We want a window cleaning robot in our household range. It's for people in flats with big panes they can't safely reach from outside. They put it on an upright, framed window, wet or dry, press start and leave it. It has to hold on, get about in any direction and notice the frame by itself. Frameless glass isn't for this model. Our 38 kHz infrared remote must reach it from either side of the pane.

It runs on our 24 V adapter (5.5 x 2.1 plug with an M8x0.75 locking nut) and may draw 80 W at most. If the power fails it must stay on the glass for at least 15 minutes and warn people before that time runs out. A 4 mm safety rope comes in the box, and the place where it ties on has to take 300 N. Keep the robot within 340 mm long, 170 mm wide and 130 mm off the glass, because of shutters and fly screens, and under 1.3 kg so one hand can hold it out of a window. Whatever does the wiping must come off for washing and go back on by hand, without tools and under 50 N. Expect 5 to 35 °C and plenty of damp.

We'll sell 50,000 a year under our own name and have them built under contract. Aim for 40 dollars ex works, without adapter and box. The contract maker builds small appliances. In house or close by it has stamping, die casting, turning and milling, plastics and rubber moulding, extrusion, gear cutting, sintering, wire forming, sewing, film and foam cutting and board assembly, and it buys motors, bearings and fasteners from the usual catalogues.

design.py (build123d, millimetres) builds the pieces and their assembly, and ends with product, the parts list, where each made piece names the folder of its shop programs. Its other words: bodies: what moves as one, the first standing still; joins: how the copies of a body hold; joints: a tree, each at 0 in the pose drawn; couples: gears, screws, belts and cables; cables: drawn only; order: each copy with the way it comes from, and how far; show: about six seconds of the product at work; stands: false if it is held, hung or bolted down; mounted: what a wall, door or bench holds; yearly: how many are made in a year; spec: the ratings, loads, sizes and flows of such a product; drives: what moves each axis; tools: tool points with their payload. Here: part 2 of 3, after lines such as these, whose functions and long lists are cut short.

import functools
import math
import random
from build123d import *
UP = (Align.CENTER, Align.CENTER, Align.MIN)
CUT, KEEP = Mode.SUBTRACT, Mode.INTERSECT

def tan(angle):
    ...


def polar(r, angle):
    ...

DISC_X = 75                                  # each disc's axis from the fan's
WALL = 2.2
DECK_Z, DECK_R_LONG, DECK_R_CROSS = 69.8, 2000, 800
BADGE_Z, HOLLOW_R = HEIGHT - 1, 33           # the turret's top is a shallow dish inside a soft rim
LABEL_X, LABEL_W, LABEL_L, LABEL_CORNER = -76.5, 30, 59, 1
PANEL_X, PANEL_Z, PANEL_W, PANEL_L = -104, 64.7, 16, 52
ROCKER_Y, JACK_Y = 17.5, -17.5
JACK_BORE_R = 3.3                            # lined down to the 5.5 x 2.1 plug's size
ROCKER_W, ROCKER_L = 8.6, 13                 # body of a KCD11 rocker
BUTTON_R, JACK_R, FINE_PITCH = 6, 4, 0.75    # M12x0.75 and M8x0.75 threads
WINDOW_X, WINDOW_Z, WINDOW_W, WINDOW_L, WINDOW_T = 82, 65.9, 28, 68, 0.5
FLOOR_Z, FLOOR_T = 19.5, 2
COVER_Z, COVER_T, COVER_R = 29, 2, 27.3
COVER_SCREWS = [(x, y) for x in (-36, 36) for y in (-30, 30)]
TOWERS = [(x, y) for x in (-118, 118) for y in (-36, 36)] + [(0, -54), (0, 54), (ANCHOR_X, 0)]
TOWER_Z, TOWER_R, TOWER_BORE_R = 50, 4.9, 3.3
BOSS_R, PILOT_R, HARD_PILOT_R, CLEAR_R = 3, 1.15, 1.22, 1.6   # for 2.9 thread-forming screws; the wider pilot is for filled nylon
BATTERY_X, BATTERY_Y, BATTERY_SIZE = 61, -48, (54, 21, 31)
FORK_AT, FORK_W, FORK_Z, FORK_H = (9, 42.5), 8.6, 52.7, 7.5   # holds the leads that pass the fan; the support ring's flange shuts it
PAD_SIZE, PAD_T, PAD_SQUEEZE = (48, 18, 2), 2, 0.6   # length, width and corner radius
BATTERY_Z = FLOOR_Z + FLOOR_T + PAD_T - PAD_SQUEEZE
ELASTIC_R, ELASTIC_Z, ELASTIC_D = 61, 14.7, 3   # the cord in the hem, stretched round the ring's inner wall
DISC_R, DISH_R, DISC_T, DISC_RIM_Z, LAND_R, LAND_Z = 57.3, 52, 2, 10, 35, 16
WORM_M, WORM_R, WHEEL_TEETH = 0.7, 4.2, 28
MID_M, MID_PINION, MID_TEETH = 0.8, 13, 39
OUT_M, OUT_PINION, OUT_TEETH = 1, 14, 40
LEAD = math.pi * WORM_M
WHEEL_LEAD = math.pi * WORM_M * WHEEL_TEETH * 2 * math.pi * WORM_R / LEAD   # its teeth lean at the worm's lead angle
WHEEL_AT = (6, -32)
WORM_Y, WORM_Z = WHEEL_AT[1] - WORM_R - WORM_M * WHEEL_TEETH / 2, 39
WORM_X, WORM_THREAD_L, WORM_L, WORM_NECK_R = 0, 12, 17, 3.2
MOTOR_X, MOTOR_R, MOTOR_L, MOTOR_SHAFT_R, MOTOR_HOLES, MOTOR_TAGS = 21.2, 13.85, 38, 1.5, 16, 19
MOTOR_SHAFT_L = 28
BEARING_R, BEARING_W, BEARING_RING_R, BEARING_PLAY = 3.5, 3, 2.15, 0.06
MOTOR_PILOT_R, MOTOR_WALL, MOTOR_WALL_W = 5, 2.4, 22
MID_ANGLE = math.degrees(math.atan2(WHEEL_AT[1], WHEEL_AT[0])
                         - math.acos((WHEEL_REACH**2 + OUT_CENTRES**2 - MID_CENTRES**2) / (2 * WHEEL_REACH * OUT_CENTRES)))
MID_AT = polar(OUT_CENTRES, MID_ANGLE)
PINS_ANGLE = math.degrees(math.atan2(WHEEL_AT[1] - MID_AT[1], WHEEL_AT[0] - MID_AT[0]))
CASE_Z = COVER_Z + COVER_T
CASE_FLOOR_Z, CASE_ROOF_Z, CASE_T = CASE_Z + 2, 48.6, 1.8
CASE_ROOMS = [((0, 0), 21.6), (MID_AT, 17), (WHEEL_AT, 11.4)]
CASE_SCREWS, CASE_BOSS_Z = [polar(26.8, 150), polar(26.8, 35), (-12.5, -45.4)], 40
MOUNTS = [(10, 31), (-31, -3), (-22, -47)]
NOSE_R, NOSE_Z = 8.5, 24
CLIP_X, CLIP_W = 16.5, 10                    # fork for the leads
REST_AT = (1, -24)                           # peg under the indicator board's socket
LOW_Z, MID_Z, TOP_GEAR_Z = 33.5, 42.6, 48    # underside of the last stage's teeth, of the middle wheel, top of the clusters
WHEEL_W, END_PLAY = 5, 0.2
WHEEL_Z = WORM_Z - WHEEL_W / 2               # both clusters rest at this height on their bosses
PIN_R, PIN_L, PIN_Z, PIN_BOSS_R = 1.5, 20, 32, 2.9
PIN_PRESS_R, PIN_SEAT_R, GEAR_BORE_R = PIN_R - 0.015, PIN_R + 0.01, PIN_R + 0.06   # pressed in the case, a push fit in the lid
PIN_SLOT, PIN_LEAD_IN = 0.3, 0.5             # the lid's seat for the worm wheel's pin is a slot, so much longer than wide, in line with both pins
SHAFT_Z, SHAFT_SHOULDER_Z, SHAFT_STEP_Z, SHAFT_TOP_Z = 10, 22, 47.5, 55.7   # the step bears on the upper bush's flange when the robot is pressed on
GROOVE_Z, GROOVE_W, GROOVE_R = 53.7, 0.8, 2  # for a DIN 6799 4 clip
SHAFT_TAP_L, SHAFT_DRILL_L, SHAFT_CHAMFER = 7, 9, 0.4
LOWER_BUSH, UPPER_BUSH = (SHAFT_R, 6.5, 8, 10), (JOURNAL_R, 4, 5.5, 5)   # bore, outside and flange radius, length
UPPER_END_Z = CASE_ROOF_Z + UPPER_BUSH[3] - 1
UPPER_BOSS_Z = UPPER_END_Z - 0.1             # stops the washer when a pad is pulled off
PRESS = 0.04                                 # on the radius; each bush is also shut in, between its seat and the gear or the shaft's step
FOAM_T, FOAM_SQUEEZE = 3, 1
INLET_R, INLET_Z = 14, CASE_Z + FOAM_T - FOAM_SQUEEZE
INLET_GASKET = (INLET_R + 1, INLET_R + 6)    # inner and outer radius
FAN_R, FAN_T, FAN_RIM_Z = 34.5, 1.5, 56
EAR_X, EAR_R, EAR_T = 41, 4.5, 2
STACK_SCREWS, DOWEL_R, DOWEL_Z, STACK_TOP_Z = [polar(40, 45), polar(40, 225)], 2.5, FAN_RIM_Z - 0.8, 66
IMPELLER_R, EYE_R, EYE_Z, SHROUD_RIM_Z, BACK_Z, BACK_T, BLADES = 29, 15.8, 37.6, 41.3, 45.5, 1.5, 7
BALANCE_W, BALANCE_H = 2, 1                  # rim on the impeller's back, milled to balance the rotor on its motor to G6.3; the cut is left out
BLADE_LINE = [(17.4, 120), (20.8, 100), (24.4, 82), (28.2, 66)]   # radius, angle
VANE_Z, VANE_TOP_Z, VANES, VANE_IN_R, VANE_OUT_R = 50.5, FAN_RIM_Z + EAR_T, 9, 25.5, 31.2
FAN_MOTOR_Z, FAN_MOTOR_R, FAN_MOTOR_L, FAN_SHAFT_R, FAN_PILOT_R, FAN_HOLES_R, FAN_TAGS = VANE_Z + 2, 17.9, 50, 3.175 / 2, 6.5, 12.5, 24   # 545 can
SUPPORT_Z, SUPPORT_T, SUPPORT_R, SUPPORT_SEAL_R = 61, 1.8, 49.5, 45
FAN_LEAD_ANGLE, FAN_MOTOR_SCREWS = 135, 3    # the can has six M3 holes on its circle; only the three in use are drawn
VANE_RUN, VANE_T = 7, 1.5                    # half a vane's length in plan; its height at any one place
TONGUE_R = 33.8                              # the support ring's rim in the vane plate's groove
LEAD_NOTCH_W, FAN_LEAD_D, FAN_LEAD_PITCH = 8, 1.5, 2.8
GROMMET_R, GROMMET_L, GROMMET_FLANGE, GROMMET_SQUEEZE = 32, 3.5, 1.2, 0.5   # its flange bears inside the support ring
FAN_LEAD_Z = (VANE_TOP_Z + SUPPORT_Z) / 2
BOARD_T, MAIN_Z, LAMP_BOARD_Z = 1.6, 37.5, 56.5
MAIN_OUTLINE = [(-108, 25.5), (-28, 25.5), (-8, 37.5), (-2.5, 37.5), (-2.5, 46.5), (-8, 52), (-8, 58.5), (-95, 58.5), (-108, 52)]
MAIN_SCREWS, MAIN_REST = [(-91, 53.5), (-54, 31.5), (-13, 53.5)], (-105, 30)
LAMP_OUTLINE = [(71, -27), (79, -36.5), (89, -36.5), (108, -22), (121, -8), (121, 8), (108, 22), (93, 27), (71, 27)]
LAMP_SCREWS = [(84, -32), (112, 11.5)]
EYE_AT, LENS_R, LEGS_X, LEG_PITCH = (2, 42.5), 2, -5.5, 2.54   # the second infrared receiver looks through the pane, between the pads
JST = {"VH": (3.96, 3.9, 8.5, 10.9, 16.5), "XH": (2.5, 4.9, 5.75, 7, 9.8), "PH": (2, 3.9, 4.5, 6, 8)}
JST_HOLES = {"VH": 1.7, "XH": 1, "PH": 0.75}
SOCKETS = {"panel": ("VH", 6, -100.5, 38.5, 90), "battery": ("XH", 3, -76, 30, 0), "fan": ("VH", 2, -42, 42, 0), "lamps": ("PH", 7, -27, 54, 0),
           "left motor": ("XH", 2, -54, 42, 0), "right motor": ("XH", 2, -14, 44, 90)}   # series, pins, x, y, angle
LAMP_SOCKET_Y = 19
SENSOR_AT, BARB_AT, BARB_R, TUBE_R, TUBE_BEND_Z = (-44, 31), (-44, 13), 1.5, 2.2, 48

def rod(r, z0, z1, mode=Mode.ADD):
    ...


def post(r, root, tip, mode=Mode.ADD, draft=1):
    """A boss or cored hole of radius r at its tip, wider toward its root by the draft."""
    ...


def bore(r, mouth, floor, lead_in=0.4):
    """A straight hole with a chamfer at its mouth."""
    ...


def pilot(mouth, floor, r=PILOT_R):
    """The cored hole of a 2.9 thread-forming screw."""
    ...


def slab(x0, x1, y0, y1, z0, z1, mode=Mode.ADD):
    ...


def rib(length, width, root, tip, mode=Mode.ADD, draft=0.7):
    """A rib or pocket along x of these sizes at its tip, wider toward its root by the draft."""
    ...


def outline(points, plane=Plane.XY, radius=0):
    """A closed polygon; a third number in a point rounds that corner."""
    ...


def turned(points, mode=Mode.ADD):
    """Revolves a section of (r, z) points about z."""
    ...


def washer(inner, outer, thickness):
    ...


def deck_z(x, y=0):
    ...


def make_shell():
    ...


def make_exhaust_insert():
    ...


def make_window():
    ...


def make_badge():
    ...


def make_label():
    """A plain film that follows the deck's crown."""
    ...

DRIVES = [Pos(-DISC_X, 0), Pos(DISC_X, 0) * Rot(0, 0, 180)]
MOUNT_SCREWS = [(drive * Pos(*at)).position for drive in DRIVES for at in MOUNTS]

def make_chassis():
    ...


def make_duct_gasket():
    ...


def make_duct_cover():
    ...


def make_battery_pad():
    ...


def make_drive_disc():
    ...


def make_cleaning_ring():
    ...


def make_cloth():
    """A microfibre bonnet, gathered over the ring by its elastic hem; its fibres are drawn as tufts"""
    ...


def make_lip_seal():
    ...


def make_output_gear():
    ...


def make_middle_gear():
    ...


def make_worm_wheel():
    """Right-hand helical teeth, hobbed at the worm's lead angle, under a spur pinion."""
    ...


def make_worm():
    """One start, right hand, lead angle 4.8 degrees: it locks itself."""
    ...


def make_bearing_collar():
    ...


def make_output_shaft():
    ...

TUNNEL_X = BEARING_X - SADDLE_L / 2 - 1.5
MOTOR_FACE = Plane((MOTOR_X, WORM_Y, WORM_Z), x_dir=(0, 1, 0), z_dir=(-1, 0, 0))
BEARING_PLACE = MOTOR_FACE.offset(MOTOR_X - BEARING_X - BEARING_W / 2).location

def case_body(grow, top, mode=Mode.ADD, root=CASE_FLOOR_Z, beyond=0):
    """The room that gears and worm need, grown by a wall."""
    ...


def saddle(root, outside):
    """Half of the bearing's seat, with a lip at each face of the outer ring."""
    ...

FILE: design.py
def make_gear_case():
    seat = MOTOR_PILOT_R + 0.06
    with BuildPart() as part:
        with BuildSketch(Plane.XY.offset(CASE_Z)):
            for at, r in CASE_ROOMS + [(at, 2.7) for at in CASE_SCREWS]:
                with Locations(at):
                    Circle(r + CASE_T + 0.5)
            with Locations(((TUNNEL_X - 2.3 + MOTOR_X) / 2, WORM_Y)):
                Rectangle(MOTOR_X - TUNNEL_X + 2.3, MOTOR_WALL_W + 5)
            for at in MOUNTS:
                SlotCenterPoint(Vector(at) * 0.75, at, 8)
        extrude(amount=CASE_FLOOR_Z - CASE_Z)
        # The motor's wall: its outer face is square, and its seat is open above, so that motor, worm and bearing drop in as one.
        foot = MOTOR_X - MOTOR_WALL
        loft([outline([(x, WORM_Y - y), (MOTOR_X, WORM_Y - y), (MOTOR_X, WORM_Y + y), (x, WORM_Y + y)], Plane.XY.offset(z))
              for z, x, y in ((CASE_FLOOR_Z, foot - 0.08, MOTOR_WALL_W / 2 + 0.2), (CASE_ROOF_Z - 0.2, foot + 0.1, MOTOR_WALL_W / 2))], ruled=True)
        with Locations(MOTOR_FACE.location):
            rod(seat, 0, MOTOR_WALL + 0.3, CUT)
            with GridLocations(MOTOR_HOLES, 0, 2, 1):
                rod(1.4, 0, MOTOR_WALL + 0.3, CUT)
        with Locations((MOTOR_X, WORM_Y)):
            rib(3 * MOTOR_WALL, 2 * seat, CASE_ROOF_Z, WORM_Z, CUT, 2)
        saddle(CASE_FLOOR_Z, CASE_Z)
        post(NOSE_R - 0.1, CASE_Z, NOSE_Z, draft=0.8)
        bore(LOWER_BUSH[1] - PRESS, CASE_FLOOR_Z, NOSE_Z)
        with Locations(MID_AT, WHEEL_AT):
            post(PIN_BOSS_R, CASE_FLOOR_Z, WHEEL_Z - END_PLAY)
            bore(PIN_PRESS_R, WHEEL_Z - END_PLAY, PIN_Z, 0.3)
        with Locations(*CASE_SCREWS):
            post(BOSS_R - 0.1, CASE_FLOOR_Z, CASE_BOSS_Z)
            pilot(CASE_BOSS_Z, CASE_Z, HARD_PILOT_R)
        with Locations(*MOUNTS):
            rod(CLEAR_R, CASE_Z, CASE_FLOOR_Z, CUT)
    return part.part


def pin_slot(z, r):
    with BuildSketch(Plane((*WHEEL_AT, z)), mode=Mode.PRIVATE) as sketch:
        SlotCenterToCenter(PIN_SLOT, 2 * r, rotation=PINS_ANGLE)
    return sketch.sketch


def make_gear_lid():
    top, mouth, floor = CASE_ROOF_Z + CASE_T, TOP_GEAR_Z + END_PLAY, PIN_Z + PIN_L + 0.2
    with BuildPart() as part:
        case_body(CASE_T, top)
        with Locations(*CASE_SCREWS):
            post(BOSS_R + 1.5, CASE_FLOOR_Z, CASE_BOSS_Z + 2)
        case_body(0, CASE_ROOF_Z, CUT, beyond=1)
        with Locations(*CASE_SCREWS):
            post(BOSS_R, CASE_FLOOR_Z, CASE_BOSS_Z, CUT)
            rod(CLEAR_R, CASE_BOSS_Z, CASE_BOSS_Z + 2, CUT)
        post(UPPER_BUSH[1] + 1.8, top, UPPER_BOSS_Z)
        bore(UPPER_BUSH[1] - PRESS, CASE_ROOF_Z, UPPER_BOSS_Z)
        with Locations(MID_AT, WHEEL_AT):
            post(PIN_BOSS_R, top, PIN_Z + PIN_L + 1.5)
            rod(PIN_BOSS_R, mouth, CASE_ROOF_Z)
        with Locations(MID_AT):
            bore(PIN_SEAT_R, mouth, floor, PIN_LEAD_IN)
        extrude(pin_slot(mouth, PIN_SEAT_R), floor - mouth, mode=CUT)
        loft([pin_slot(mouth, PIN_SEAT_R + PIN_LEAD_IN), pin_slot(mouth + PIN_LEAD_IN, PIN_SEAT_R)], ruled=True, mode=CUT)
        saddle(CASE_ROOF_Z, top)
        with Locations(REST_AT):
            post(1.2, top, LAMP_BOARD_Z)
        with Locations(*[Location((CLIP_X + side * (CLIP_W / 2 + 0.6), 0, 0), (0, 0, 90)) for side in (1, -1)]):
            rib(6, 1.2, top, top + 9)
    return part.part


# ---- Fan
def ears(z, rim_r):
    """A round flange with the fan's two ears and the lobes of its stack screws."""
    with BuildSketch(Plane.XY.offset(z), mode=Mode.PRIVATE) as sketch:
        Circle(rim_r)
        for side in (1, -1):
            add(outline([(side * x, y) for x, y in ((30, -14), (EAR_X + 2.4, -3.7), (EAR_X + 2.4, 3.7), (30, 14))]))
        SlotCenterPoint((0, 0), STACK_SCREWS[0], 2 * EAR_R)
        with Locations((-EAR_X, 0), (EAR_X, 0), *STACK_SCREWS):
            Circle(EAR_R)
            Circle(CLEAR_R, mode=CUT)
    return sketch.sketch


def make_fan_cover():
    inner, z = FAN_R - FAN_T, INLET_Z
    with BuildPart() as part:
        extrude(ears(FAN_RIM_Z - EAR_T, FAN_R + 1), EAR_T)
        rod(inner + 0.5, FAN_RIM_Z - EAR_T, FAN_RIM_Z, CUT)
        turned([(INLET_R + 0.6, z), (INLET_R + 6.5, z), (FAN_R - 0.3, z + 5, 3.5), (FAN_R, FAN_RIM_Z), (inner + 0.3, FAN_RIM_Z), (inner, FAN_RIM_Z - 0.5),
                (inner - 0.3, z + 6.05, 2), (INLET_R + 6.2, z + FAN_T), (INLET_R + 1.3, z + FAN_T), (INLET_R + 1.2, z + 3.3), (INLET_R, z + 3.3), (INLET_R, z + 0.6)])
        with Locations((-EAR_X, 0), (EAR_X, 0)):   # collars that find the duct cover's posts
            post(EAR_R - 0.05, FAN_RIM_Z - EAR_T, FAN_RIM_Z - EAR_T - 1.6)
            post(BOSS_R + 0.1, FAN_RIM_Z - EAR_T - 1.6, FAN_RIM_Z - EAR_T, CUT, 15)
        with Locations(*STACK_SCREWS):
            post(DOWEL_R + 0.08, FAN_RIM_Z, DOWEL_Z, CUT, 15)
    return part.part


def blades():
    """Backward-curved blades; their lower edges sink 0.4 into the shroud."""
    with BuildPart() as part:
        for k in range(BLADES):
            for z, half in ((EYE_Z - 1, 0.46), (BACK_Z + 0.5, 0.58)):
                with BuildSketch(Plane.XY.offset(z)):
                    with BuildLine():
                        flanks = [Spline([polar(r + side * half, 360 * k / BLADES + angle + 1.3 * side * half) for r, angle in BLADE_LINE]) for side in (1, -1)]
                        for end in (0, 1):
                            Line(flanks[0] @ end, flanks[1] @ end)
                    make_face()
            loft(ruled=True)
        turned([(0, 30), (IMPELLER_R, 30), (IMPELLER_R, SHROUD_RIM_Z - 0.4), (EYE_R, EYE_Z - 0.4), (0, EYE_Z - 0.4)], CUT)
    return part.part


def make_impeller():
    top = BACK_Z + BACK_T
    with BuildPart() as part:
        turned([(0, EYE_Z + 1), (2.8, EYE_Z + 1), (3.8, BACK_Z, 2), (IMPELLER_R, BACK_Z), (IMPELLER_R, top), (IMPELLER_R - 0.1, top + BALANCE_H),
                (IMPELLER_R - BALANCE_W + 0.1, top + BALANCE_H), (IMPELLER_R - BALANCE_W, top), (4.6, top), (4.4, top + BALANCE_H), (0, top + BALANCE_H)])
        add(blades())
        bore(FAN_SHAFT_R - 0.018, top + BALANCE_H, EYE_Z + 1)
    return part.part


def make_impeller_shroud():
    with BuildPart() as part:
        turned([(EYE_R, EYE_Z - 2.2), (EYE_R + 1.2, EYE_Z - 2.2), (EYE_R + 1.3, EYE_Z - 1.1), (IMPELLER_R, SHROUD_RIM_Z - 1.5), (IMPELLER_R, SHROUD_RIM_Z), (EYE_R, EYE_Z)])
        add(blades(), mode=CUT)
    return part.part


def over_vane():
    """The room above one guide vane, which widens upward."""
    with BuildPart() as part:
        extrude(outline([(-VANE_RUN, VANE_Z + VANE_T), (VANE_RUN, VANE_TOP_Z), (VANE_RUN, VANE_TOP_Z + 1), (-VANE_RUN - 0.4, VANE_TOP_Z + 1)], Plane.YZ), 40)
        turned([(VANE_IN_R - 0.02, VANE_Z), (VANE_OUT_R + 0.02, VANE_Z), (VANE_OUT_R + 0.15, VANE_TOP_Z + 2), (VANE_IN_R - 0.15, VANE_TOP_Z + 2)], KEEP)
    return part.part


def make_vane_plate():
    room = over_vane()
    with BuildPart() as vane:
        extrude(outline([(-VANE_RUN, VANE_Z), (-VANE_RUN + 1, VANE_Z), (VANE_RUN, VANE_TOP_Z - VANE_T), (VANE_RUN, VANE_TOP_Z), (-VANE_RUN, VANE_Z + VANE_T)], Plane.YZ), 40)
        turned([(VANE_IN_R - 0.6, 40), (VANE_OUT_R + 0.6, 40), (VANE_OUT_R + 0.6, 70), (VANE_IN_R - 0.6, 70)], KEEP)
    with BuildPart() as part:
        extrude(ears(FAN_RIM_Z, FAN_R + 1.5), EAR_T)
        post(FAN_R - FAN_T - 0.3, FAN_RIM_Z, VANE_Z, draft=1.5)   # spigot in the cover
        turned([(VANE_IN_R, VANE_Z), (VANE_OUT_R, VANE_Z), (VANE_OUT_R - 0.1, VANE_TOP_Z), (VANE_IN_R + 0.1, VANE_TOP_Z)], CUT)
        post(VANE_IN_R - 1.7, VANE_TOP_Z, FAN_MOTOR_Z, CUT)
        with PolarLocations(0, VANES):
            add(vane.part)
            add(room, mode=CUT)
        turned([(TONGUE_R + dr, VANE_TOP_Z - deep) for dr, deep in ((-0.7, 0), (0.7, 0), (0.6, 0.8), (-0.6, 0.8))], CUT)   # groove for the support ring
        bore(FAN_PILOT_R + 0.06, FAN_MOTOR_Z, VANE_Z)
        with PolarLocations(FAN_HOLES_R, FAN_MOTOR_SCREWS):
            rod(1.7, VANE_Z, FAN_MOTOR_Z, CUT)
        with Locations(*STACK_SCREWS):
            bore(DOWEL_R + 0.12, VANE_TOP_Z, FAN_RIM_Z, 0.3)
    return part.part


def make_support_ring():
    z, top = VANE_TOP_Z, SUPPORT_Z + SUPPORT_T
    with BuildPart() as part:
        foot = [(TONGUE_R + dr, z - deep) for dr, deep in ((-1.2, 0), (-0.55, 0), (-0.45, 0.6), (0.45, 0.6), (0.55, 0), (1.1, 0))]
        turned([*foot, (TONGUE_R + 1.2, SUPPORT_Z), (SUPPORT_R, SUPPORT_Z), (SUPPORT_R, top), (TONGUE_R - 1.3, top)])
        with Locations((-EAR_X, 0), (EAR_X, 0)):
            post(EAR_R, SUPPORT_Z, z)
            post(3, top, z + EAR_T, CUT)
            rod(CLEAR_R, z, top, CUT)
        with Locations(*STACK_SCREWS):
            post(BOSS_R + 0.3, SUPPORT_Z, z)
            post(DOWEL_R, z, DOWEL_Z)
            post(DOWEL_R + 0.3, top, STACK_TOP_Z)
            pilot(DOWEL_Z, STACK_TOP_Z - 1.5)
        with PolarLocations(TONGUE_R, 1, start_angle=FAN_LEAD_ANGLE):   # notch for the grommet
            rib(10, LEAD_NOTCH_W, z - 2, SUPPORT_Z, CUT, 1)
    return part.part


def make_lead_grommet():
    """Grips the fan's two leads, and keeps the damp exhaust from the boards. The leads run along z."""
    width, height = LEAD_NOTCH_W + GROMMET_SQUEEZE, SUPPORT_Z - VANE_TOP_Z + GROMMET_SQUEEZE
    with BuildPart() as part:
        slab(-width / 2 - 1.2, width / 2 + 1.2, -height / 2, height / 2, -GROMMET_FLANGE, 0)
        slab(-width / 2, width / 2, -height / 2, height / 2, 0, GROMMET_L)
        with GridLocations(FAN_LEAD_PITCH, 0, 2, 1):
            rod(FAN_LEAD_D / 2, -GROMMET_FLANGE, GROMMET_L, CUT)
    return part.part


def make_inlet_gasket():
    return washer(*INLET_GASKET, FOAM_T)


def make_turret_gasket():
    return washer(SUPPORT_SEAL_R, SUPPORT_R, FOAM_T)


# ---- Boards
def board(points, holes):
    with BuildPart() as part:
        extrude(outline(points), BOARD_T)
        with Locations(*holes):
            rod(CLEAR_R, 0, BOARD_T, CUT)
    return part.part


def make_main_board():
    with BuildPart() as part:
        add(board(MAIN_OUTLINE, MAIN_SCREWS))
        for series, pins, x, y, angle in SOCKETS.values():
            with Locations(Pos(x, y) * Rot(0, 0, angle)), GridLocations(JST[series][0], 0, pins, 1):
                rod(JST_HOLES[series] / 2, 0, BOARD_T, CUT)
        with Locations((LEGS_X, EYE_AT[1])), GridLocations(0, LEG_PITCH, 1, 3):
            rod(0.5, 0, BOARD_T, CUT)
    return part.part


def make_indicator_board():
    return board(LAMP_OUTLINE, LAMP_SCREWS)


# ---- Bought parts
def make_screw(d, length, head_d, head_h, tapping=False):
    """A pan head screw with a cross recess."""
    tip = [(0.1 * d, -length), (d / 2, 0.8 * d - length)] if tapping else [(0.38 * d, -length), (d / 2, 0.12 * d - length)]
    with BuildPart() as part:
        turned([(0, -length), *tip, (d / 2, 0), (head_d / 2, 0), (head_d / 2, head_h, 0.5 * head_h), (0, head_h)])
        with PolarLocations(0, 2, angular_range=180):
            rib(0.3 * head_d, 0.12 * head_d, head_h + 0.1, 0.4 * head_h, CUT, 12)
    return part.part


def make_pin(length):
    with BuildPart() as part:
        rod(PIN_R, 0, length)
        chamfer(part.edges().filter_by(GeomType.CIRCLE), 0.3)
    return part.part


def make_bush(inner, outer, flange, length):
    """Its flange lies on z = 0 to 1, and its body below."""
    with BuildPart() as part:
        turned([(inner + 0.3, 1), (flange, 1), (flange, 0), (outer, 0), (outer, 1.3 - length), (outer - 0.3, 1 - length), (inner + 0.3, 1 - length), (inner, 1.3 - length), (inner, 0.7)])
    return part.part


def make_bearing_ring(inner, outer):
    with BuildPart() as part:
        rod(outer, 0, BEARING_W)
        rod(inner, 0, BEARING_W, CUT)
        chamfer(part.edges().filter_by(GeomType.CIRCLE), 0.1)
    return part.part


def make_clip():
    with BuildPart() as part:
        with BuildSketch():
            Circle(4.5)
            Circle(GROOVE_R, mode=CUT)
            add(outline([(0, -1.67), (2, -1.67), (5, -2.6), (5, 2.6), (2, 1.67), (0, 1.67)]), mode=CUT)
        extrude(amount=0.7)
    return part.part


def make_cord_ring(r, d):
    with BuildPart() as part:
        Torus(r, d / 2)
    return part.part


def make_can(r, length, pilot_r, pilot_l, shaft_r, holes, hole_r, tags):
    """A brushed motor's can, magnets and end cap: its face is z = 0, and its shaft points to +z."""
    with BuildPart() as part:
        turned([(0, pilot_l), (pilot_r - 0.3, pilot_l), (pilot_r, pilot_l - 0.3), (pilot_r, 0), (r, 0, 1), (r, -length, 0.8), (pilot_r, -length), (pilot_r, -length - 3), (0, -length - 3)])
        rod(0.66 * r, -5, 3 - length, CUT)
        rod(shaft_r + 0.03, pilot_l, -length - 2, CUT)
        with Locations(*holes):
            rod(hole_r, 0, -4.5, CUT)
        with GridLocations(tags, 0, 2, 1):
            slab(-0.25, 0.25, -1.4, 1.4, -length, -length - 4.5)
    return part.part


def make_armature(r, length, shaft_r, shaft_l):
    with BuildPart() as part:
        rod(shaft_r, shaft_l, -length - 1.8)
        chamfer(part.edges().filter_by(GeomType.CIRCLE), 0.3)
        rod(0.66 * r - 0.4, -5.2, 10 - length)
        rod(0.25 * r, 10 - length, 3.2 - length)
    return part.part


def make_battery():
    with BuildPart() as part:
        Box(*BATTERY_SIZE, align=UP)
        fillet(part.edges(), 1.5)
    return part.part


def make_rocker():
    with BuildPart() as part:
        slab(-5.25, 5.25, -7.5, 7.5, 0, 1.6)
        fillet(part.faces().sort_by(Axis.Z)[-1].edges(), 0.5)
        extrude(outline([(-5.2, 1), (5.2, 1), (4.6, 4.2), (0, 2.6), (-5.2, 2.1)], Plane.YZ), 3.4, both=True)
        slab(-ROCKER_W / 2, ROCKER_W / 2, -ROCKER_L / 2, ROCKER_L / 2, -10.5, 0)
        for side in (1, -1):
            extrude(outline([(side * y, z) for y, z in ((6, -WALL - 0.05), (7, -WALL - 0.05), (7, -2.8), (6, -8))], Plane.YZ), 2, both=True)
        with Locations((0, 0), (0, 4.5)):
            slab(-1.8, 1.8, -0.25, 0.25, -15, -10.5)
    return part.part


def make_button_body():
    with BuildPart() as part:
        turned([(0, -11), (5, -11), (5, -9), (BUTTON_R, -9), (BUTTON_R, 0), (7, 0), (7, 0.5), (5.2, 1.5), (4.6, 1.5), (4.6, -4), (0, -4)])
        with GridLocations(0, 5, 1, 2):
            slab(-1, 1, -0.25, 0.25, -14.8, -11)
    return part.part


def make_button_cap():
    with BuildPart() as part:
        turned([(0, -2.5), (4.5, -2.5), (4.5, 1.6, 0.4), (0, 1.6)])
    return part.part


def make_jack():
    """Its flange bears under the panel."""
    crests = [(JACK_R - 0.3 * (k % 2), 2 + FINE_PITCH / 2 * k) for k in range(11)]
    with BuildPart() as part:
        with BuildSketch(Plane.XZ):
            with BuildLine():
                Spline(crests, tangents=[(0, 1), (0, 1)])
                Polyline(crests[-1], (JACK_R, 5.9), (JACK_R - 0.3, 6.2), (JACK_BORE_R, 6.2), (JACK_BORE_R, -3), (1, -3), (1, 4), (0.6, 4.5), (0, 4.5), (0, -9), (JACK_R, -9),
                         (JACK_R, -WALL - 2), (5.2, -WALL - 2), (5.2, -WALL), (JACK_R, -WALL), crests[0])
            make_face()
        revolve(axis=Axis.Z)
        slab(-1.2, 1.2, 2, 5, 5.4, 7, CUT)
        with GridLocations(0, 4.4, 1, 2):
            slab(-1, 1, -0.25, 0.25, -13, -9)
    return part.part


def make_nut(r, across, thickness):
    with BuildPart() as part:
        with BuildSketch():
            RegularPolygon(across / 2, 6, major_radius=False)
            Circle(r, mode=CUT)
        extrude(amount=thickness)
        turned([(0, 0), (across / 2, 0), (0.6 * across, 0.5), (0.6 * across, thickness - 0.5), (across / 2, thickness), (0, thickness)], KEEP)
    return part.part


def make_socket(series, pins, tail=3.2):
    pitch, ends, width, height, _ = JST[series]
    half = ((pins - 1) * pitch + ends) / 2
    with BuildPart() as part:
        slab(-half, half, -width / 2, width / 2, 0, height)
        slab(0.6 - half, half - 0.6, 0.6 - width / 2, width / 2 - 0.6, 2, height, CUT)
        slab(-0.8, 0.8, -width, 0, 3, height, CUT)   # keyway
        with GridLocations(pitch, 0, pins, 1):
            rod(0.15 * pitch, -tail, height - 1)
    return part.part


def make_plug(series, pins):
    pitch, ends, width, height, mated = JST[series]
    half = ((pins - 1) * pitch + ends) / 2
    with BuildPart() as part:
        slab(0.6 - half, half - 0.6, 0.6 - width / 2, width / 2 - 0.6, 2, mated)
        slab(-half, half, 0.6 - width / 2, width / 2, mated - 0.8, mated)
        slab(-0.7, 0.7, -width / 2, 0, 3.2, mated)   # key
        with GridLocations(pitch, 0, pins, 1):
            rod(0.15 * pitch, 2, height - 0.5, CUT)
    return part.part


def make_pressure_sensor():
    with BuildPart() as part:
        slab(-3.5, 3.5, -3.5, 3.5, 0, 3.5)
        rod(BARB_R + 0.1, 3.5, 8.5)
        rod(0.5, 2, 8.5, CUT)
    return part.part


def make_receiver():
    """It lies on its face with the lens at the origin, and its legs are bent up to the board."""
    reach, top = LEGS_X - EYE_AT[0], MAIN_Z + BOARD_T + 1.2 - FLOOR_Z - FLOOR_T
    with BuildPart() as part:
        Sphere(LENS_R)
        slab(-4.45, 2.5, -3, 3, 0, 2.8)
        for k in (-1, 0, 1):
            extrude(outline([(-4, 1.5), (reach - 0.25, 1.5, 1.2), (reach - 0.25, top), (reach + 0.25, top), (reach + 0.25, 2, 0.7), (-4, 2)], Plane.XZ.offset(k * LEG_PITCH)), 0.25, both=True)
    return part.part

def make_pressure_tube():
    (x, y0), (_, y1) = BARB_AT, SENSOR_AT
    with BuildPart() as part:
        with BuildLine(Plane.YZ.offset(x)):
            Line((y0, CASE_Z + 0.5), (y0, TUBE_BEND_Z))
            ThreePointArc((y0, TUBE_BEND_Z), ((y0 + y1) / 2, TUBE_BEND_Z + (y1 - y0) / 2), (y1, TUBE_BEND_Z))
            Line((y1, TUBE_BEND_Z), (y1, MAIN_Z + BOARD_T + 4))
        with BuildSketch(Plane((x, y0, CASE_Z + 0.5))):
            Circle(TUBE_R)
            Circle(BARB_R - 0.1, mode=CUT)
        sweep()
    return part.part


# ---- Places
def meshed(turn, count, mate_count, toward):
    """The turn of a gear whose mate, of count teeth and turned by turn, sees it in the direction toward."""
    return toward + 180 + 180 / mate_count - (turn - toward) * count / mate_count


MID_TURN = meshed(0, OUT_TEETH, OUT_PINION, MID_ANGLE)
WHEEL_TURN = meshed(MID_TURN, MID_TEETH, MID_PINION, PINS_ANGLE)
WORM_TURN = (WORM_X - WHEEL_AT[0]) / LEAD * 360 - (WHEEL_TURN - 270) * WHEEL_TEETH
WORM_PLACE = Plane((WORM_X, WORM_Y, WORM_Z), x_dir=(0, 1, 0), z_dir=(1, 0, 0)).location * Rot(0, 0, WORM_TURN % 360)
FLIP = Rot(180, 0, 0)
FAN_MOTOR_PLACE = Pos(0, 0, FAN_MOTOR_Z) * Rot(0, 0, FAN_LEAD_ANGLE - 90) * FLIP
FAN_HOLES = [polar(FAN_HOLES_R, FAN_LEAD_ANGLE - 90 - 360 * k / FAN_MOTOR_SCREWS) for k in range(FAN_MOTOR_SCREWS)]
LAMP_SOCKET_PLACE = Pos(WINDOW_X, LAMP_SOCKET_Y, LAMP_BOARD_Z + BOARD_T + JST["PH"][2] / 2) * Rot(-90, 0, 0)


def socket_place(name):
    _, _, x, y, angle = SOCKETS[name]
    return Pos(x, y, MAIN_Z + BOARD_T) * Rot(0, 0, angle)


def socket_places(series, pins):
    return [socket_place(name) for name, socket in SOCKETS.items() if socket[:2] == (series, pins)]


if __name__ == "__main__":
    insert, disc, ring, cloth = make_exhaust_insert(), make_drive_disc(), make_cleaning_ring(), make_cloth()
    seal, pad, o_ring, elastic = make_lip_seal(), make_battery_pad(), make_cord_ring(NOSE_R + 0.75, 1.5), make_cord_ring(ELASTIC_R, ELASTIC_D)
    case, lid, shaft, worm, collar = make_gear_case(), make_gear_lid(), make_output_shaft(), make_worm(), make_bearing_collar()
    output_gear, middle_gear, worm_wheel = make_output_gear(), make_middle_gear(), make_worm_wheel()
    lower_bush, upper_bush, pin, clip = make_bush(*LOWER_BUSH), make_bush(*UPPER_BUSH), make_pin(PIN_L), make_clip()
    inner_ring, outer_ring = make_bearing_ring(MOTOR_SHAFT_R, BEARING_RING_R), make_bearing_ring(BEARING_RING_R + 0.15, BEARING_R)
    can = make_can(MOTOR_R, MOTOR_L, MOTOR_PILOT_R, 2.4, MOTOR_SHAFT_R, [(-MOTOR_HOLES / 2, 0), (MOTOR_HOLES / 2, 0)], 1.25, MOTOR_TAGS)
    armature = make_armature(MOTOR_R, MOTOR_L, MOTOR_SHAFT_R, MOTOR_SHAFT_L)
    fan_can = make_can(FAN_MOTOR_R, FAN_MOTOR_L, FAN_PILOT_R, 4, FAN_SHAFT_R, FAN_HOLES, 1.5, FAN_TAGS)
    fan_armature = make_armature(FAN_MOTOR_R, FAN_MOTOR_L, FAN_SHAFT_R, FAN_MOTOR_Z - EYE_Z - 1)
    screw, long_screw = make_screw(2.9, 9.5, 5.5, 2.4, True), make_screw(2.9, 13, 5.5, 2.4, True)
    motor_screw, fan_screw, disc_screw = make_screw(2.5, 6, 5, 2.1), make_screw(3, 6, 5.6, 2.4), make_screw(3, 8, 5.6, 2.4)
    disc_washer, thrust_washer = washer(1.6, 3.5, 0.5), washer(2.65, 5, 1)
    sockets = {kind: make_socket(*kind) for kind in {socket[:2] for socket in SOCKETS.values()}}
    plugs = {kind: make_plug(*kind) for kind in sockets}
    assembly = Compound(children=[
        Location() * make_chassis(),  # Chassis-1
        Location() * make_shell(),  # Shell-1
        *[Rot(0, 0, turn) * insert for turn in (0, 180)],  # Exhaust insert
        Pos(WINDOW_X, 0, WINDOW_Z) * make_window(),  # Window-1
        Pos(0, 0, BADGE_Z) * make_badge(),  # Badge-1
        Pos(LABEL_X, 0, deck_z(LABEL_X)) * Rot(0, math.degrees(LABEL_X / DECK_R_LONG), 0) * make_label(),  # Label-1
        Pos(PANEL_X, ROCKER_Y, PANEL_Z) * make_rocker(),  # Rocker switch-1
        Pos(PANEL_X, 0, PANEL_Z) * make_button_body(),  # Start button-1
        Pos(PANEL_X, 0, PANEL_Z) * make_button_cap(),  # Start button cap-1
        Pos(PANEL_X, 0, PANEL_Z - WALL - 2) * make_nut(BUTTON_R, 14, 2),  # Button nut-1
        Pos(PANEL_X, JACK_Y, PANEL_Z) * make_jack(),  # Power socket-1
        Pos(PANEL_X, JACK_Y, PANEL_Z - 3) * washer(2.85, JACK_BORE_R, 9),  # Socket liner-1
        Pos(PANEL_X, JACK_Y, PANEL_Z) * make_nut(JACK_R, 10, 1.8),  # Socket nut-1
        Pos(0, 0, COVER_Z - PAD_T) * make_duct_gasket(),  # Duct gasket-1
        Location() * make_duct_cover(),  # Duct cover-1
        *[Pos(x, y, CASE_Z) * screw for x, y in COVER_SCREWS],  # Duct screw
        *[drive * Pos(0, 0, CASE_Z - 0.6) * o_ring for drive in DRIVES],  # Nose O-ring
        *[drive * case for drive in DRIVES],  # Gear case
        *[drive * lid for drive in DRIVES],  # Gear lid
        *[drive * Pos(0, 0, CASE_FLOOR_Z) * lower_bush for drive in DRIVES],  # Lower bush
        *[drive * Pos(0, 0, CASE_ROOF_Z) * FLIP * upper_bush for drive in DRIVES],  # Upper bush
        *[drive * Pos(*at, PIN_Z) * pin for drive in DRIVES for at in (MID_AT, WHEEL_AT)],  # Gear pin
        *[drive * MOTOR_FACE.location * can for drive in DRIVES],  # Drive motor
        *[drive * MOTOR_FACE.location * armature for drive in DRIVES],  # Drive rotor
        *[drive * MOTOR_FACE.location * Pos(side * MOTOR_HOLES / 2, 0, MOTOR_WALL + 0.02) * motor_screw for drive in DRIVES for side in (1, -1)],  # Motor screw
        *[drive * WORM_PLACE * worm for drive in DRIVES],  # Worm
        *[drive * BEARING_PLACE * outer_ring for drive in DRIVES],  # Worm bearing
        *[drive * BEARING_PLACE * inner_ring for drive in DRIVES],  # Worm bearing ring
        *[drive * BEARING_PLACE * Pos(0, 0, BEARING_W) * collar for drive in DRIVES],  # Bearing collar
        *[drive * Pos(*WHEEL_AT) * Rot(0, 0, WHEEL_TURN) * worm_wheel for drive in DRIVES],  # Worm wheel
        *[drive * Pos(*MID_AT) * Rot(0, 0, MID_TURN) * middle_gear for drive in DRIVES],  # Middle gear
        *[drive * output_gear for drive in DRIVES],  # Output gear
        *[drive * shaft for drive in DRIVES],  # Output shaft
        *[drive * Pos(0, 0, UPPER_END_Z) * thrust_washer for drive in DRIVES],  # Thrust washer
        *[drive * Pos(0, 0, GROOVE_Z + 0.05) * clip for drive in DRIVES],  # Shaft clip
        *[drive * Pos(*at, CASE_BOSS_Z + 2) * screw for drive in DRIVES for at in CASE_SCREWS],  # Lid screw
        *[Pos(at.X, at.Y, CASE_FLOOR_Z) * screw for at in MOUNT_SCREWS],  # Drive screw
        *[drive * seal for drive in DRIVES],  # Lip seal
        *[drive * disc for drive in DRIVES],  # Drive disc
        *[drive * Pos(0, 0, SHAFT_Z - DISC_T - 0.5) * disc_washer for drive in DRIVES],  # Disc washer
        *[drive * Pos(0, 0, SHAFT_Z - DISC_T - 0.5) * FLIP * disc_screw for drive in DRIVES],  # Disc screw
        *[drive * ring for drive in DRIVES],  # Cleaning ring
        *[drive * cloth for drive in DRIVES],  # Cloth
        *[drive * Pos(0, 0, ELASTIC_Z) * elastic for drive in DRIVES],  # Hem elastic
        Pos(0, 0, CASE_Z) * make_inlet_gasket(),  # Inlet gasket-1
        Location() * make_fan_cover(),  # Fan cover-1
        Location() * make_vane_plate(),  # Vane plate-1
        FAN_MOTOR_PLACE * fan_can,  # Fan motor-1
        FAN_MOTOR_PLACE * fan_armature,  # Fan rotor-1
        *[FAN_MOTOR_PLACE * Pos(*at, FAN_MOTOR_Z - VANE_Z) * fan_screw for at in FAN_HOLES],  # Fan motor screw
        Location() * make_impeller(),  # Impeller-1
        Location() * make_impeller_shroud(),  # Impeller shroud-1
        Rot(0, 0, FAN_LEAD_ANGLE) * Pos(GROMMET_R, 0, FAN_LEAD_Z) * Plane.YZ.location * make_lead_grommet(),  # Lead grommet-1
        Location() * make_support_ring(),  # Support ring-1
        *[Pos(x, y, FAN_RIM_Z - EAR_T) * FLIP * screw for x, y in STACK_SCREWS],  # Stack screw
        *[Pos(x, 0, VANE_TOP_Z + EAR_T) * long_screw for x in (-EAR_X, EAR_X)],  # Fan screw
        Pos(0, 0, SUPPORT_Z + SUPPORT_T) * make_turret_gasket(),  # Turret gasket-1
        Pos(BATTERY_X, BATTERY_Y, BATTERY_Z) * make_battery(),  # Battery-1
        *[Pos(BATTERY_X, BATTERY_Y, z) * pad for z in (FLOOR_Z + FLOOR_T, BATTERY_Z + BATTERY_SIZE[2])],  # Battery pad
        Pos(0, 0, MAIN_Z) * make_main_board(),  # Main board-1
        *[Pos(x, y, MAIN_Z + BOARD_T) * screw for x, y in MAIN_SCREWS],  # Board screw
        Pos(*SENSOR_AT, MAIN_Z + BOARD_T) * make_pressure_sensor(),  # Pressure sensor-1
        Pos(*EYE_AT, FLOOR_Z + FLOOR_T) * make_receiver(),  # Pane receiver-1
        Location() * make_pressure_tube(),  # Pressure tube-1
        socket_place("panel") * sockets["VH", 6],  # Panel header-1
        socket_place("panel") * plugs["VH", 6],  # Panel plug-1
        socket_place("fan") * sockets["VH", 2],  # Power header-1
        socket_place("fan") * plugs["VH", 2],  # Power plug-1
        *[place * sockets["XH", 2] for place in socket_places("XH", 2)],  # Motor header
        *[place * plugs["XH", 2] for place in socket_places("XH", 2)],  # Motor plug
        socket_place("battery") * sockets["XH", 3],  # Battery header-1
        socket_place("battery") * plugs["XH", 3],  # Battery plug-1
        socket_place("lamps") * sockets["PH", 7],  # Signal header-1
        LAMP_SOCKET_PLACE * make_socket("PH", 7, tail=0),  # Side header-1
        *[place * plugs["PH", 7] for place in (socket_place("lamps"), LAMP_SOCKET_PLACE)],  # Signal plug
        Pos(0, 0, LAMP_BOARD_Z) * make_indicator_board(),  # Indicator board-1
        *[Pos(x, y, LAMP_BOARD_Z + BOARD_T) * screw for x, y in LAMP_SCREWS],  # Indicator screw
        *[Pos(x, y, TOWER_Z - FLOOR_T) * FLIP * screw for x, y in TOWERS],  # Shell screw
    ])


# ---- Product
def made(name, material, finish, **more):
    return {name: {"folder": name.lower().replace(" ", "_"), "material": material, "finish": finish, **more}}


def bought(name, what, material, finish, grams, **more):
    return {name: {"bought": what, "material": material, "finish": finish, "grams": grams, **more}}


def thread(male, d, pitch, at, z0, z1):
    return {"male": male, "d": d, "pitch": pitch, "from": [*at, z0], "to": [*at, z1]}


def copies(name, count, first=1):
    return [f"{name}-{k}" for k in range(first, first + count)]


def put(names, way=(0, 0, 1), travel=60, **more):
    return {"put": [names] if isinstance(names, str) else names, "from": list(way), "travel": travel, **more}


def lead(d, colour, *corners):
    """A wire on the frame, bent at each corner to a little over three diameters' radius."""
    corners = [Vector(corner) for corner in corners]
    ways = [(b - a).normalized() for a, b in zip(corners, corners[1:])]
    points = [(corners[0], ways[0])]
    for corner, before, after in zip(corners[1:], ways, ways[1:]):
        back = 3.05 * d * tan(before.get_angle(after) / 2)
        points += [(corner - before * back, before), (corner + after * back, after)]
    points.append((corners[-1], ways[-1]))
    return {"d": d, "finish": f"{colour} plastic", "through": [["frame", list(at), list(way)] for at, way in points]}


def into(name, pin, z):
    """The last two corners of a lead: above its place in a plug of the main board, and in it."""
    series, pins = SOCKETS[name][:2]
    x, y, top = (socket_place(name) * Pos((pin - (pins + 1) / 2) * JST[series][0], 0, JST[series][4])).position
    return (x, y, z), (x, y, top)


def panel_lead(pin, d, colour, y):
    """Folded in an S beside the gear case: long enough for the shell to lie beside the chassis while it is plugged in."""
    x, rise_y = FOLD_X - 1.6 * (pin - 1), FOLD_Y + 6.5 + 0.7 * (pin - 1)
    high, middle, low = FOLD_ZS
    top = [(x, y, high)] if y >= FOLD_Y else [(x, y, high), (x, FOLD_Y, high)]
    return lead(d, colour, (PANEL_X, y, high), *top, (*top[-1][:2], middle), (x, -FOLD_Y - 8, middle), (x, -FOLD_Y - 8, low), (x, rise_y, low),
                (x, rise_y, LOOP_Z), *into("panel", pin, LOOP_Z))


def fan_lead(side, pin, colour):
    top, half = FAN_MOTOR_Z + FAN_MOTOR_L + 3.5, FAN_LEAD_PITCH / 2
    turn = Rot(0, 0, FAN_LEAD_ANGLE)
    corners = [(turn * Pos(out, side * across, z)).position for out, across, z in ((0, FAN_TAGS / 2, top), (21, 9, top), (22, half, FAN_LEAD_Z), (42, half, FAN_LEAD_Z))]
    return lead(FAN_LEAD_D, colour, *corners, *into("fan", pin, LOOP_Z))


def lamp_lead(pin, colour):
    x, y, z = LAMP_PLUG + ((pin - 4) * JST["PH"][0], 0, 0)
    lane, plug = FORK_AT[1] + 1.2 * (pin - 4), into("lamps", pin, 57.5)
    return lead(1, colour, (x, y, z), (x, lane, z), (66, lane, z), (50, lane, 57.5), (plug[0][0], lane, 57.5), *plug)


TAG_X, FORK_X, LOOP_Z = MOTOR_X + MOTOR_L + 3.3 - DISC_X, CLIP_X - DISC_X, 60.6
FOLD_X, FOLD_Y, FOLD_ZS = -111.5, 17.5, (52.7, 43.4, 34.1)
BATTERY_END = BATTERY_X - BATTERY_SIZE[0] / 2
LAMP_PLUG = (LAMP_SOCKET_PLACE * Pos(0, 0, JST["PH"][4])).position

# Supply rails
#   V24   24 V, 3.6 A at most   adapter, power socket, "panel" plug, 5 A fuse F1; feeds the charger and, by D1, the rocker;
#                        the electrolytic C21 damps the long lead's ringing when it is plugged in live
#   VBAT  14.8 V, 1.7 A  battery, "battery" plug, 3 A fuse F2; when the mains fail it feeds the rocker by D2, and runs the fan alone
#                        for 21 minutes at 1.8 kPa; U6 charges it at 0.29 A, then at 16.8 V within 1 per cent, stops when it is full
#                        (under 3 hours), and pauses outside 0 to 50 C
#   VM    24 V or 14.8 V, 3.3 A at most   behind the rocker, which so cuts all three drives
#   +3V3  170 mA         step-down converter U4, from V24 or VM, so that the lamps show the charge with the rocker off:
#                        controller, sensors and receiver 20 mA, indicator board with its buzzer 150 mA
# Loads and inputs
#   fan motor       2 A at 2.8 kPa, 3 A rated, pulsed down to 18 V by Q1, two 20 AWG leads to the "fan" plug
#   drive motors    0.7 A, limited to 0.85 A by the bridges U2 and U3 and their shunts, two 24 AWG leads to each "motor" plug
#   socket, rocker  two 20 AWG leads each to the "panel" plug; dividers on V24 and VM tell the controller of mains and rocker
#   start button    controller input, pauses both discs, two 22 AWG leads to the "panel" plug
#   battery         a divider on VBAT and the charger's "charging" and "full" lines are controller inputs: red while it charges, green when
#                   full; no start without a full pack, and an alarm when it runs low
#   thermistor      in the battery, read by charger and controller, third lead of the "battery" plug
#   lamps, buzzer, infrared receiver    seven leads to the "lamps" plug
#   pressure sensor, infrared receiver on the pane's side    on the main board; a silicone tube leads from the duct to the sensor
# The adapter with its lead, the remote control and the safety rope come in the box and are left out
cables = [
    *[panel_lead(pin, *wire) for pin, wire in enumerate(((1.5, "orange", ROCKER_Y + 4.5), (1.5, "red", ROCKER_Y), (1.3, "white", 2.5), (1.3, "black", -2.5),
                                                         (1.5, "red", JACK_Y + 2.2), (1.5, "black", JACK_Y - 2.2)), 1)],
    *[lead(d, colour, (BATTERY_END, -45 + 2 * k, 50), (6, -45 + 2 * k, 50), (-6, -45 + 2 * k, 56.5), (FORK_X - 3.7 + 1.8 * k, -45 + 2 * k, 56.5),
           (FORK_X - 3.7 + 1.8 * k, 14 + k, 56.5), *into("battery", k + 1, 56.5)) for k, (d, colour) in enumerate(((1.5, "red"), (1.1, "yellow"), (1.5, "black")))],
    *[lead(1.2, colour, (TAG_X, WORM_Y + side * MOTOR_TAGS / 2, WORM_Z), (TAG_X, WORM_Y + side * MOTOR_TAGS / 2, 54), (FORK_X + 2.8 + side * 0.8, WORM_Y + side * MOTOR_TAGS / 2, 54),
           (FORK_X + 2.8 + side * 0.8, 20, 54), *into("left motor", pin, 54)) for side, pin, colour in ((-1, 1, "red"), (1, 2, "black"))],
    *[lead(1.2, colour, (-TAG_X, -WORM_Y + side * MOTOR_TAGS / 2, WORM_Z), (-TAG_X, -WORM_Y + side * MOTOR_TAGS / 2, 53.5), (-TAG_X, 44.8 + side * 0.65, 53.5),
           *into("right motor", pin, 53.5)) for side, pin, colour in ((1, 2, "black"), (-1, 1, "red"))],
    fan_lead(1, 1, "#4a2018"),
    fan_lead(-1, 2, "black"),
    *[lamp_lead(pin, colour) for pin, colour in enumerate(("red", "black", "yellow", "green", "blue", "orange", "white"), 1)],
]

DRIVE_MOTOR = "brushed DC motor, 385 size, 24 V 16 W, 6500 rpm, 3 mm shaft with 0.3 mm of end float"
FAN_MOTOR = "brushed DC motor, 545 size, 18 V 55 W, 24000 rpm, on ball bearings, with knurled shaft"
BUTTON = "stainless push button M12, momentary, 24 V 0.5 A"
JACK = "DC power jack 5.5x2.1, threaded M8, 24 V 5 A"
WHITE, BLACK, GREY = "#f4f4f4 plastic", "#26262a plastic", "#55585c plastic"
DOWN = (0, 0, -1)

pieces = {
    **made("Shell", "ABS", WHITE),
    **made("Chassis", "ABS", BLACK),
    **made("Exhaust insert", "ABS", BLACK),
    **made("Window", "PC", "#5e5e66 plastic"),
    **made("Badge", "PET", "#4a484c plastic"),
    **made("Label", "PET", "#c4c9d0 plastic"),
    **made("Duct cover", "ABS", GREY),
    **made("Duct gasket", "foam", "black foam"),
    **made("Gear case", "PA6-GF30", BLACK),   # greased before the lid goes on; the grease is left out
    **made("Gear lid", "PA6-GF30", BLACK),
    **made("Worm", "brass C360", "brass"),
    **made("Bearing collar", "brass C360", "brass"),
    **made("Worm wheel", "acetal (POM)", "white plastic"),
    **made("Middle gear", "PA6-GF30", "#e2d8b8 plastic"),
    **made("Output gear", "acetal (POM)", "white plastic"),
    **made("Output shaft", "stainless steel 303", "stainless steel", threads=[thread(False, 3, 0.5, (0, 0), SHAFT_Z, SHAFT_Z + SHAFT_TAP_L)]),
    **made("Lip seal", "rubber NBR", "black rubber"),
    **made("Drive disc", "acetal (POM)", BLACK),
    **made("Cleaning ring", "PP", GREY),
    **made("Cloth", "fabric", "#9c9c9f fabric"),
    **made("Inlet gasket", "foam", "black foam"),
    **made("Fan cover", "ABS", GREY),
    **made("Vane plate", "PA6-GF30", BLACK),
    **made("Impeller", "PA6-GF30", "#e2d8b8 plastic"),
    **made("Impeller shroud", "PA6-GF30", "#e2d8b8 plastic"),
    **made("Support ring", "ABS", BLACK),
    **made("Lead grommet", "TPE", "black rubber"),
    **made("Turret gasket", "foam", "black foam"),
    **made("Battery pad", "foam", "black foam"),
    **made("Main board", "FR4", "green"),
    **made("Indicator board", "FR4", "green"),
    **bought("Drive motor", DRIVE_MOTOR, "steel", "zinc steel", 50, threads=[thread(False, 2.5, 0.45, (side * MOTOR_HOLES / 2, 0), 0, -4.5) for side in (1, -1)]),
    **bought("Drive rotor", DRIVE_MOTOR, "steel", "copper", 25),
    **bought("Fan motor", FAN_MOTOR, "steel", "blackened steel", 105, threads=[thread(False, 3, 0.5, at, 0, -4.5) for at in FAN_HOLES]),
    **bought("Fan rotor", FAN_MOTOR, "steel", "copper", 55),
    **bought("Battery", "lithium polymer pack 4S 14.8 V 650 mAh with protection board (over-charge, over-current, temperature), balancer and thermistor", "lithium polymer", "blue plastic", 70),
    **bought("Rocker switch", "rocker switch KCD11, 10 x 15, 6 A", "PA6", "black plastic", 2),
    **bought("Start button", BUTTON, "stainless steel", "chrome", 5, threads=[thread(True, 2 * BUTTON_R, FINE_PITCH, (0, 0), 0, -9)]),
    **bought("Start button cap", BUTTON, "stainless steel", "stainless steel", 1),
    **bought("Button nut", "panel nut M12x0.75, 14 across flats", "brass", "nickel", 1, threads=[thread(False, 2 * BUTTON_R, FINE_PITCH, (0, 0), 0, 2)]),
    **bought("Power socket", JACK, "brass", "chrome", 4, threads=[thread(True, 2 * JACK_R, FINE_PITCH, (0, 0), -WALL, 6.2)]),
    **bought("Socket liner", JACK, "PA6", "black plastic", 0.2),
    **bought("Socket nut", "panel nut M8x0.75, 10 across flats", "brass", "chrome", 0.6, threads=[thread(False, 2 * JACK_R, FINE_PITCH, (0, 0), 0, 1.8)]),
    **bought("Lower bush", "oiled sintered bronze flanged bush 10x13x10", "sintered bronze", "bronze", 4.1),
    **bought("Upper bush", "oiled sintered bronze flanged bush 5x8x5", "sintered bronze", "bronze", 1.3),
    **bought("Hem elastic", "round elastic cord 3 mm, a ring of 280 mm unstretched", "rubber", "#9c9c9f fabric", 2),
    **bought("Pane receiver", "infrared receiver TSOP38238, 38 kHz, 3.3 V", "epoxy", "black plastic", 0.4),
    **bought("Pressure sensor", "gauge pressure sensor XGZP6859D, -10 kPa, 3.3 V, with 3 mm port", "PPS", "black plastic", 0.4),
    **bought("Pressure tube", "silicone tube 2.8 x 4.4, 50 long", "silicone", "white rubber", 0.6),
    **bought("Panel header", "JST VH connector header, 6 pins, 10 A", "PA6", "white plastic", 2),
    **bought("Panel plug", "JST VH connector plug, 6 pins, 10 A", "PA6", "white plastic", 2),
    **bought("Power header", "JST VH connector header, 2 pins, 10 A", "PA6", "white plastic", 0.8),
    **bought("Power plug", "JST VH connector plug, 2 pins, 10 A", "PA6", "white plastic", 0.8),
    **bought("Motor header", "JST XH connector header, 2 pins, 3 A", "PA6", "white plastic", 0.3),
    **bought("Motor plug", "JST XH connector plug, 2 pins, 3 A", "PA6", "white plastic", 0.3),
    **bought("Battery header", "JST XH connector header, 3 pins, 3 A", "PA6", "white plastic", 0.4),
    **bought("Battery plug", "JST XH connector plug, 3 pins, 3 A", "PA6", "white plastic", 0.4),
    **bought("Signal header", "JST PH connector header, 7 pins", "PA6", "white plastic", 0.5),
    **bought("Side header", "JST PH connector header, 7 pins, side entry", "PA6", "white plastic", 0.5),
    **bought("Signal plug", "JST PH connector plug, 7 pins", "PA6", "white plastic", 0.5),
    "Nose O-ring": {"bought": "ORING 17x1.5"},
    "Worm bearing": {"bought": "BEARING 683"},
    "Worm bearing ring": {"bought": "BEARING 683"},
    "Thrust washer": {"bought": "ISO7089 M5"},
    "Gear pin": {"bought": f"ISO2338 3x{PIN_L}"},
    "Shaft clip": {"bought": "DIN6799 4"},
    "Disc washer": {"bought": "ISO7089 M3", "finish": "stainless steel"},
    # The three kinds of machine screw have a nylon locking patch, which their standard names leave out
    "Disc screw": {"bought": "ISO7045 M3x8", "finish": "stainless steel"},
    "Motor screw": {"bought": "ISO7045 M2.5x6"},
    "Fan motor screw": {"bought": "ISO7045 M3x6"},
    "Fan screw": {"bought": "TAPPING 2.9x13"},
    **{f"{place} screw": {"bought": "TAPPING 2.9x9.5"} for place in ("Duct", "Lid", "Drive", "Stack", "Board", "Indicator", "Shell")},
}

COUNTS = {
    **dict.fromkeys(("Exhaust insert", "Nose O-ring", "Gear case", "Gear lid", "Lower bush", "Upper bush", "Drive motor", "Worm bearing", "Fan screw",
                     "Stack screw", "Lip seal", "Battery pad", "Motor header", "Motor plug", "Signal plug", "Indicator screw"), 2),
    **dict.fromkeys(("Fan motor screw", "Board screw"), 3),
    **dict.fromkeys(("Duct screw", "Gear pin", "Motor screw"), 4),
    **dict.fromkeys(("Lid screw", "Drive screw"), 6),
    "Shell screw": len(TOWERS),
}

bodies = {"left disc": [], "frame": [], "fan": ["Fan rotor-1", "Impeller-1", "Impeller shroud-1"]}
joints = [{"name": "fan", "type": "hinge", "on": "frame", "moves": "fan", "at": [0, 0, BACK_Z], "axis": [0, 0, 1]}]
drives = [{"joint": "fan", "by": ["Fan motor-1", "Fan rotor-1"], "rated": 0.015, "peak": 0.025, "speed": 24000 * 6}]
couples, gear_motors = [], []
joins = [
    *[[name, "Shell-1", "glue"] for name in ("Window-1", "Badge-1", "Label-1")],
    *[[name, "Shell-1", "snap"] for name in ("Exhaust insert-1", "Exhaust insert-2", "Rocker switch-1")],
    *[[name, "Duct cover-1", "glue"] for name in ("Duct gasket-1", "Inlet gasket-1")],
    ["Turret gasket-1", "Support ring-1", "glue"],
    *[[name, "Battery-1", "glue"] for name in copies("Battery pad", 2)],
    ["Impeller shroud-1", "Impeller-1", "weld"],   # ultrasonic; the blades are drawn as they lie in their grooves after it
    ["Impeller-1", "Fan rotor-1", "press"],   # on the shaft's knurl, which is drawn as a plain interference
    ["Pressure tube-1", "Duct cover-1", "press"],
    ["Pressure tube-1", "Pressure sensor-1", "press"],
]
HEADERS = ["Panel header-1", "Power header-1", *copies("Motor header", 2), "Battery header-1", "Signal header-1"]
PLUGS = [name.replace("header", "plug") for name in HEADERS]
joins += [[name, "Main board-1", "solder"] for name in HEADERS + ["Pressure sensor-1", "Pane receiver-1"]] + [["Side header-1", "Indicator board-1", "solder"]]
# A plug is held by the springs of its contacts and by a small latch
joins += [[plug, header, "press"] for plug, header in zip(PLUGS + ["Signal plug-2"], HEADERS + ["Side header-1"])]

for n, (side, drive) in enumerate(zip(("left", "right"), DRIVES), 1):
    along = 1 if side == "left" else -1
    bodies |= {
        f"{side} disc": [f"{name}-{n}" for name in ("Output shaft", "Output gear", "Thrust washer", "Shaft clip", "Drive disc", "Disc washer", "Disc screw",
                                                    "Cleaning ring", "Cloth", "Hem elastic")],
        f"{side} middle gear": [f"Middle gear-{n}"],
        f"{side} worm wheel": [f"Worm wheel-{n}"],
        f"{side} worm": [f"Worm-{n}", f"Drive rotor-{n}", f"Worm bearing ring-{n}", f"Bearing collar-{n}"],
    }
    for name, at, axis in (("disc", (0, 0, LOW_Z), [0, 0, 1]), ("middle gear", (*MID_AT, MID_Z), [0, 0, 1]),
                           ("worm wheel", (*WHEEL_AT, WORM_Z), [0, 0, 1]), ("worm", (WHEEL_AT[0], WORM_Y, WORM_Z), [along, 0, 0])):
        joint = {"name": f"{side} {name}", "type": "hinge", "on": "frame", "moves": f"{side} {name}", "at": list((drive * Pos(*at)).position), "axis": axis}
        if joint["name"] == "left disc":
            joints.insert(0, joint | {"on": "left disc", "moves": "frame", "axis": [0, 0, -1]})
        else:
            joints.append(joint)
    couples += [
        {"follows": f"{side} middle gear", "drive": f"{side} disc", "ratio": -OUT_TEETH / OUT_PINION, "between": [f"Middle gear-{n}", f"Output gear-{n}"]},
        {"follows": f"{side} worm wheel", "drive": f"{side} middle gear", "ratio": -MID_TEETH / MID_PINION, "between": [f"Worm wheel-{n}", f"Middle gear-{n}"]},
        {"follows": f"{side} worm", "drive": f"{side} worm wheel", "ratio": -WHEEL_TEETH, "between": [f"Worm-{n}", f"Worm wheel-{n}"]},
    ]
    # 16 mN m at 6500 rpm through 240:1 at 42 per cent; the peak is the bridge's current limit.
    drives.append({"joint": f"{side} disc", "by": [f"Drive motor-{n}", f"Drive rotor-{n}"], "rated": 1.6, "peak": 2, "speed": 160})
    pins = copies("Gear pin", 2, 2 * n - 1)
    joins += [
        [f"Lower bush-{n}", f"Gear case-{n}", "press"],
        [f"Upper bush-{n}", f"Gear lid-{n}", "press"],
        [f"Worm-{n}", f"Drive rotor-{n}", "press"],
        [f"Worm bearing ring-{n}", f"Drive rotor-{n}", "press"],
        [f"Bearing collar-{n}", f"Drive rotor-{n}", "press"],
        *[[pin, f"Gear case-{n}", "press"] for pin in pins],
        [f"Output gear-{n}", f"Output shaft-{n}", "press"],   # on the shaft's knurl, which is drawn as a plain interference
        [f"Shaft clip-{n}", f"Output shaft-{n}", "snap"],
        [f"Lip seal-{n}", "Chassis-1", "glue"],
        [f"Cleaning ring-{n}", f"Drive disc-{n}", "snap"],
        [f"Hem elastic-{n}", f"Cloth-{n}", "sew"],
        [f"Hem elastic-{n}", f"Cleaning ring-{n}", "tie"],
    ]
    outward = (-along, 0, 0)
    gear_motors.append({"group": f"{side} gear motor", "steps": [
        {"put": [f"Gear case-{n}"]},
        put([f"Lower bush-{n}", *pins]),
        {"group": f"{side} motor", "steps": [{"put": [f"Drive motor-{n}", f"Drive rotor-{n}"]}, put(f"Worm-{n}", outward, 25),
                                             put([f"Worm bearing-{n}", f"Worm bearing ring-{n}"], outward, 8), put(f"Bearing collar-{n}", outward, 5)]},
        put(f"@{side} motor", travel=35),
        put(copies("Motor screw", 2, 2 * n - 1), outward, 7),
        put(f"Worm wheel-{n}", travel=20, lead=WHEEL_LEAD, at=list((drive * Pos(*WHEEL_AT, WORM_Z)).position)),
        {"group": f"{side} shaft", "steps": [{"put": [f"Output shaft-{n}"]}, put(f"Output gear-{n}", travel=25)]},
        put(f"@{side} shaft"),
        put(f"Middle gear-{n}", travel=20),
        {"group": f"{side} lid", "steps": [{"put": [f"Gear lid-{n}"]}, put(f"Upper bush-{n}", DOWN, 30)]},
        put(f"@{side} lid", travel=30),
        put(copies("Lid screw", 3, 3 * n - 2), travel=20),
        put(f"Thrust washer-{n}", travel=10),
        put(f"Shaft clip-{n}", outward, 12),
    ]})

turning = {copy for body in bodies.values() for copy in body}
bodies["frame"] = [copy for name in pieces for copy in copies(name, COUNTS.get(name, 1)) if copy not in turning]
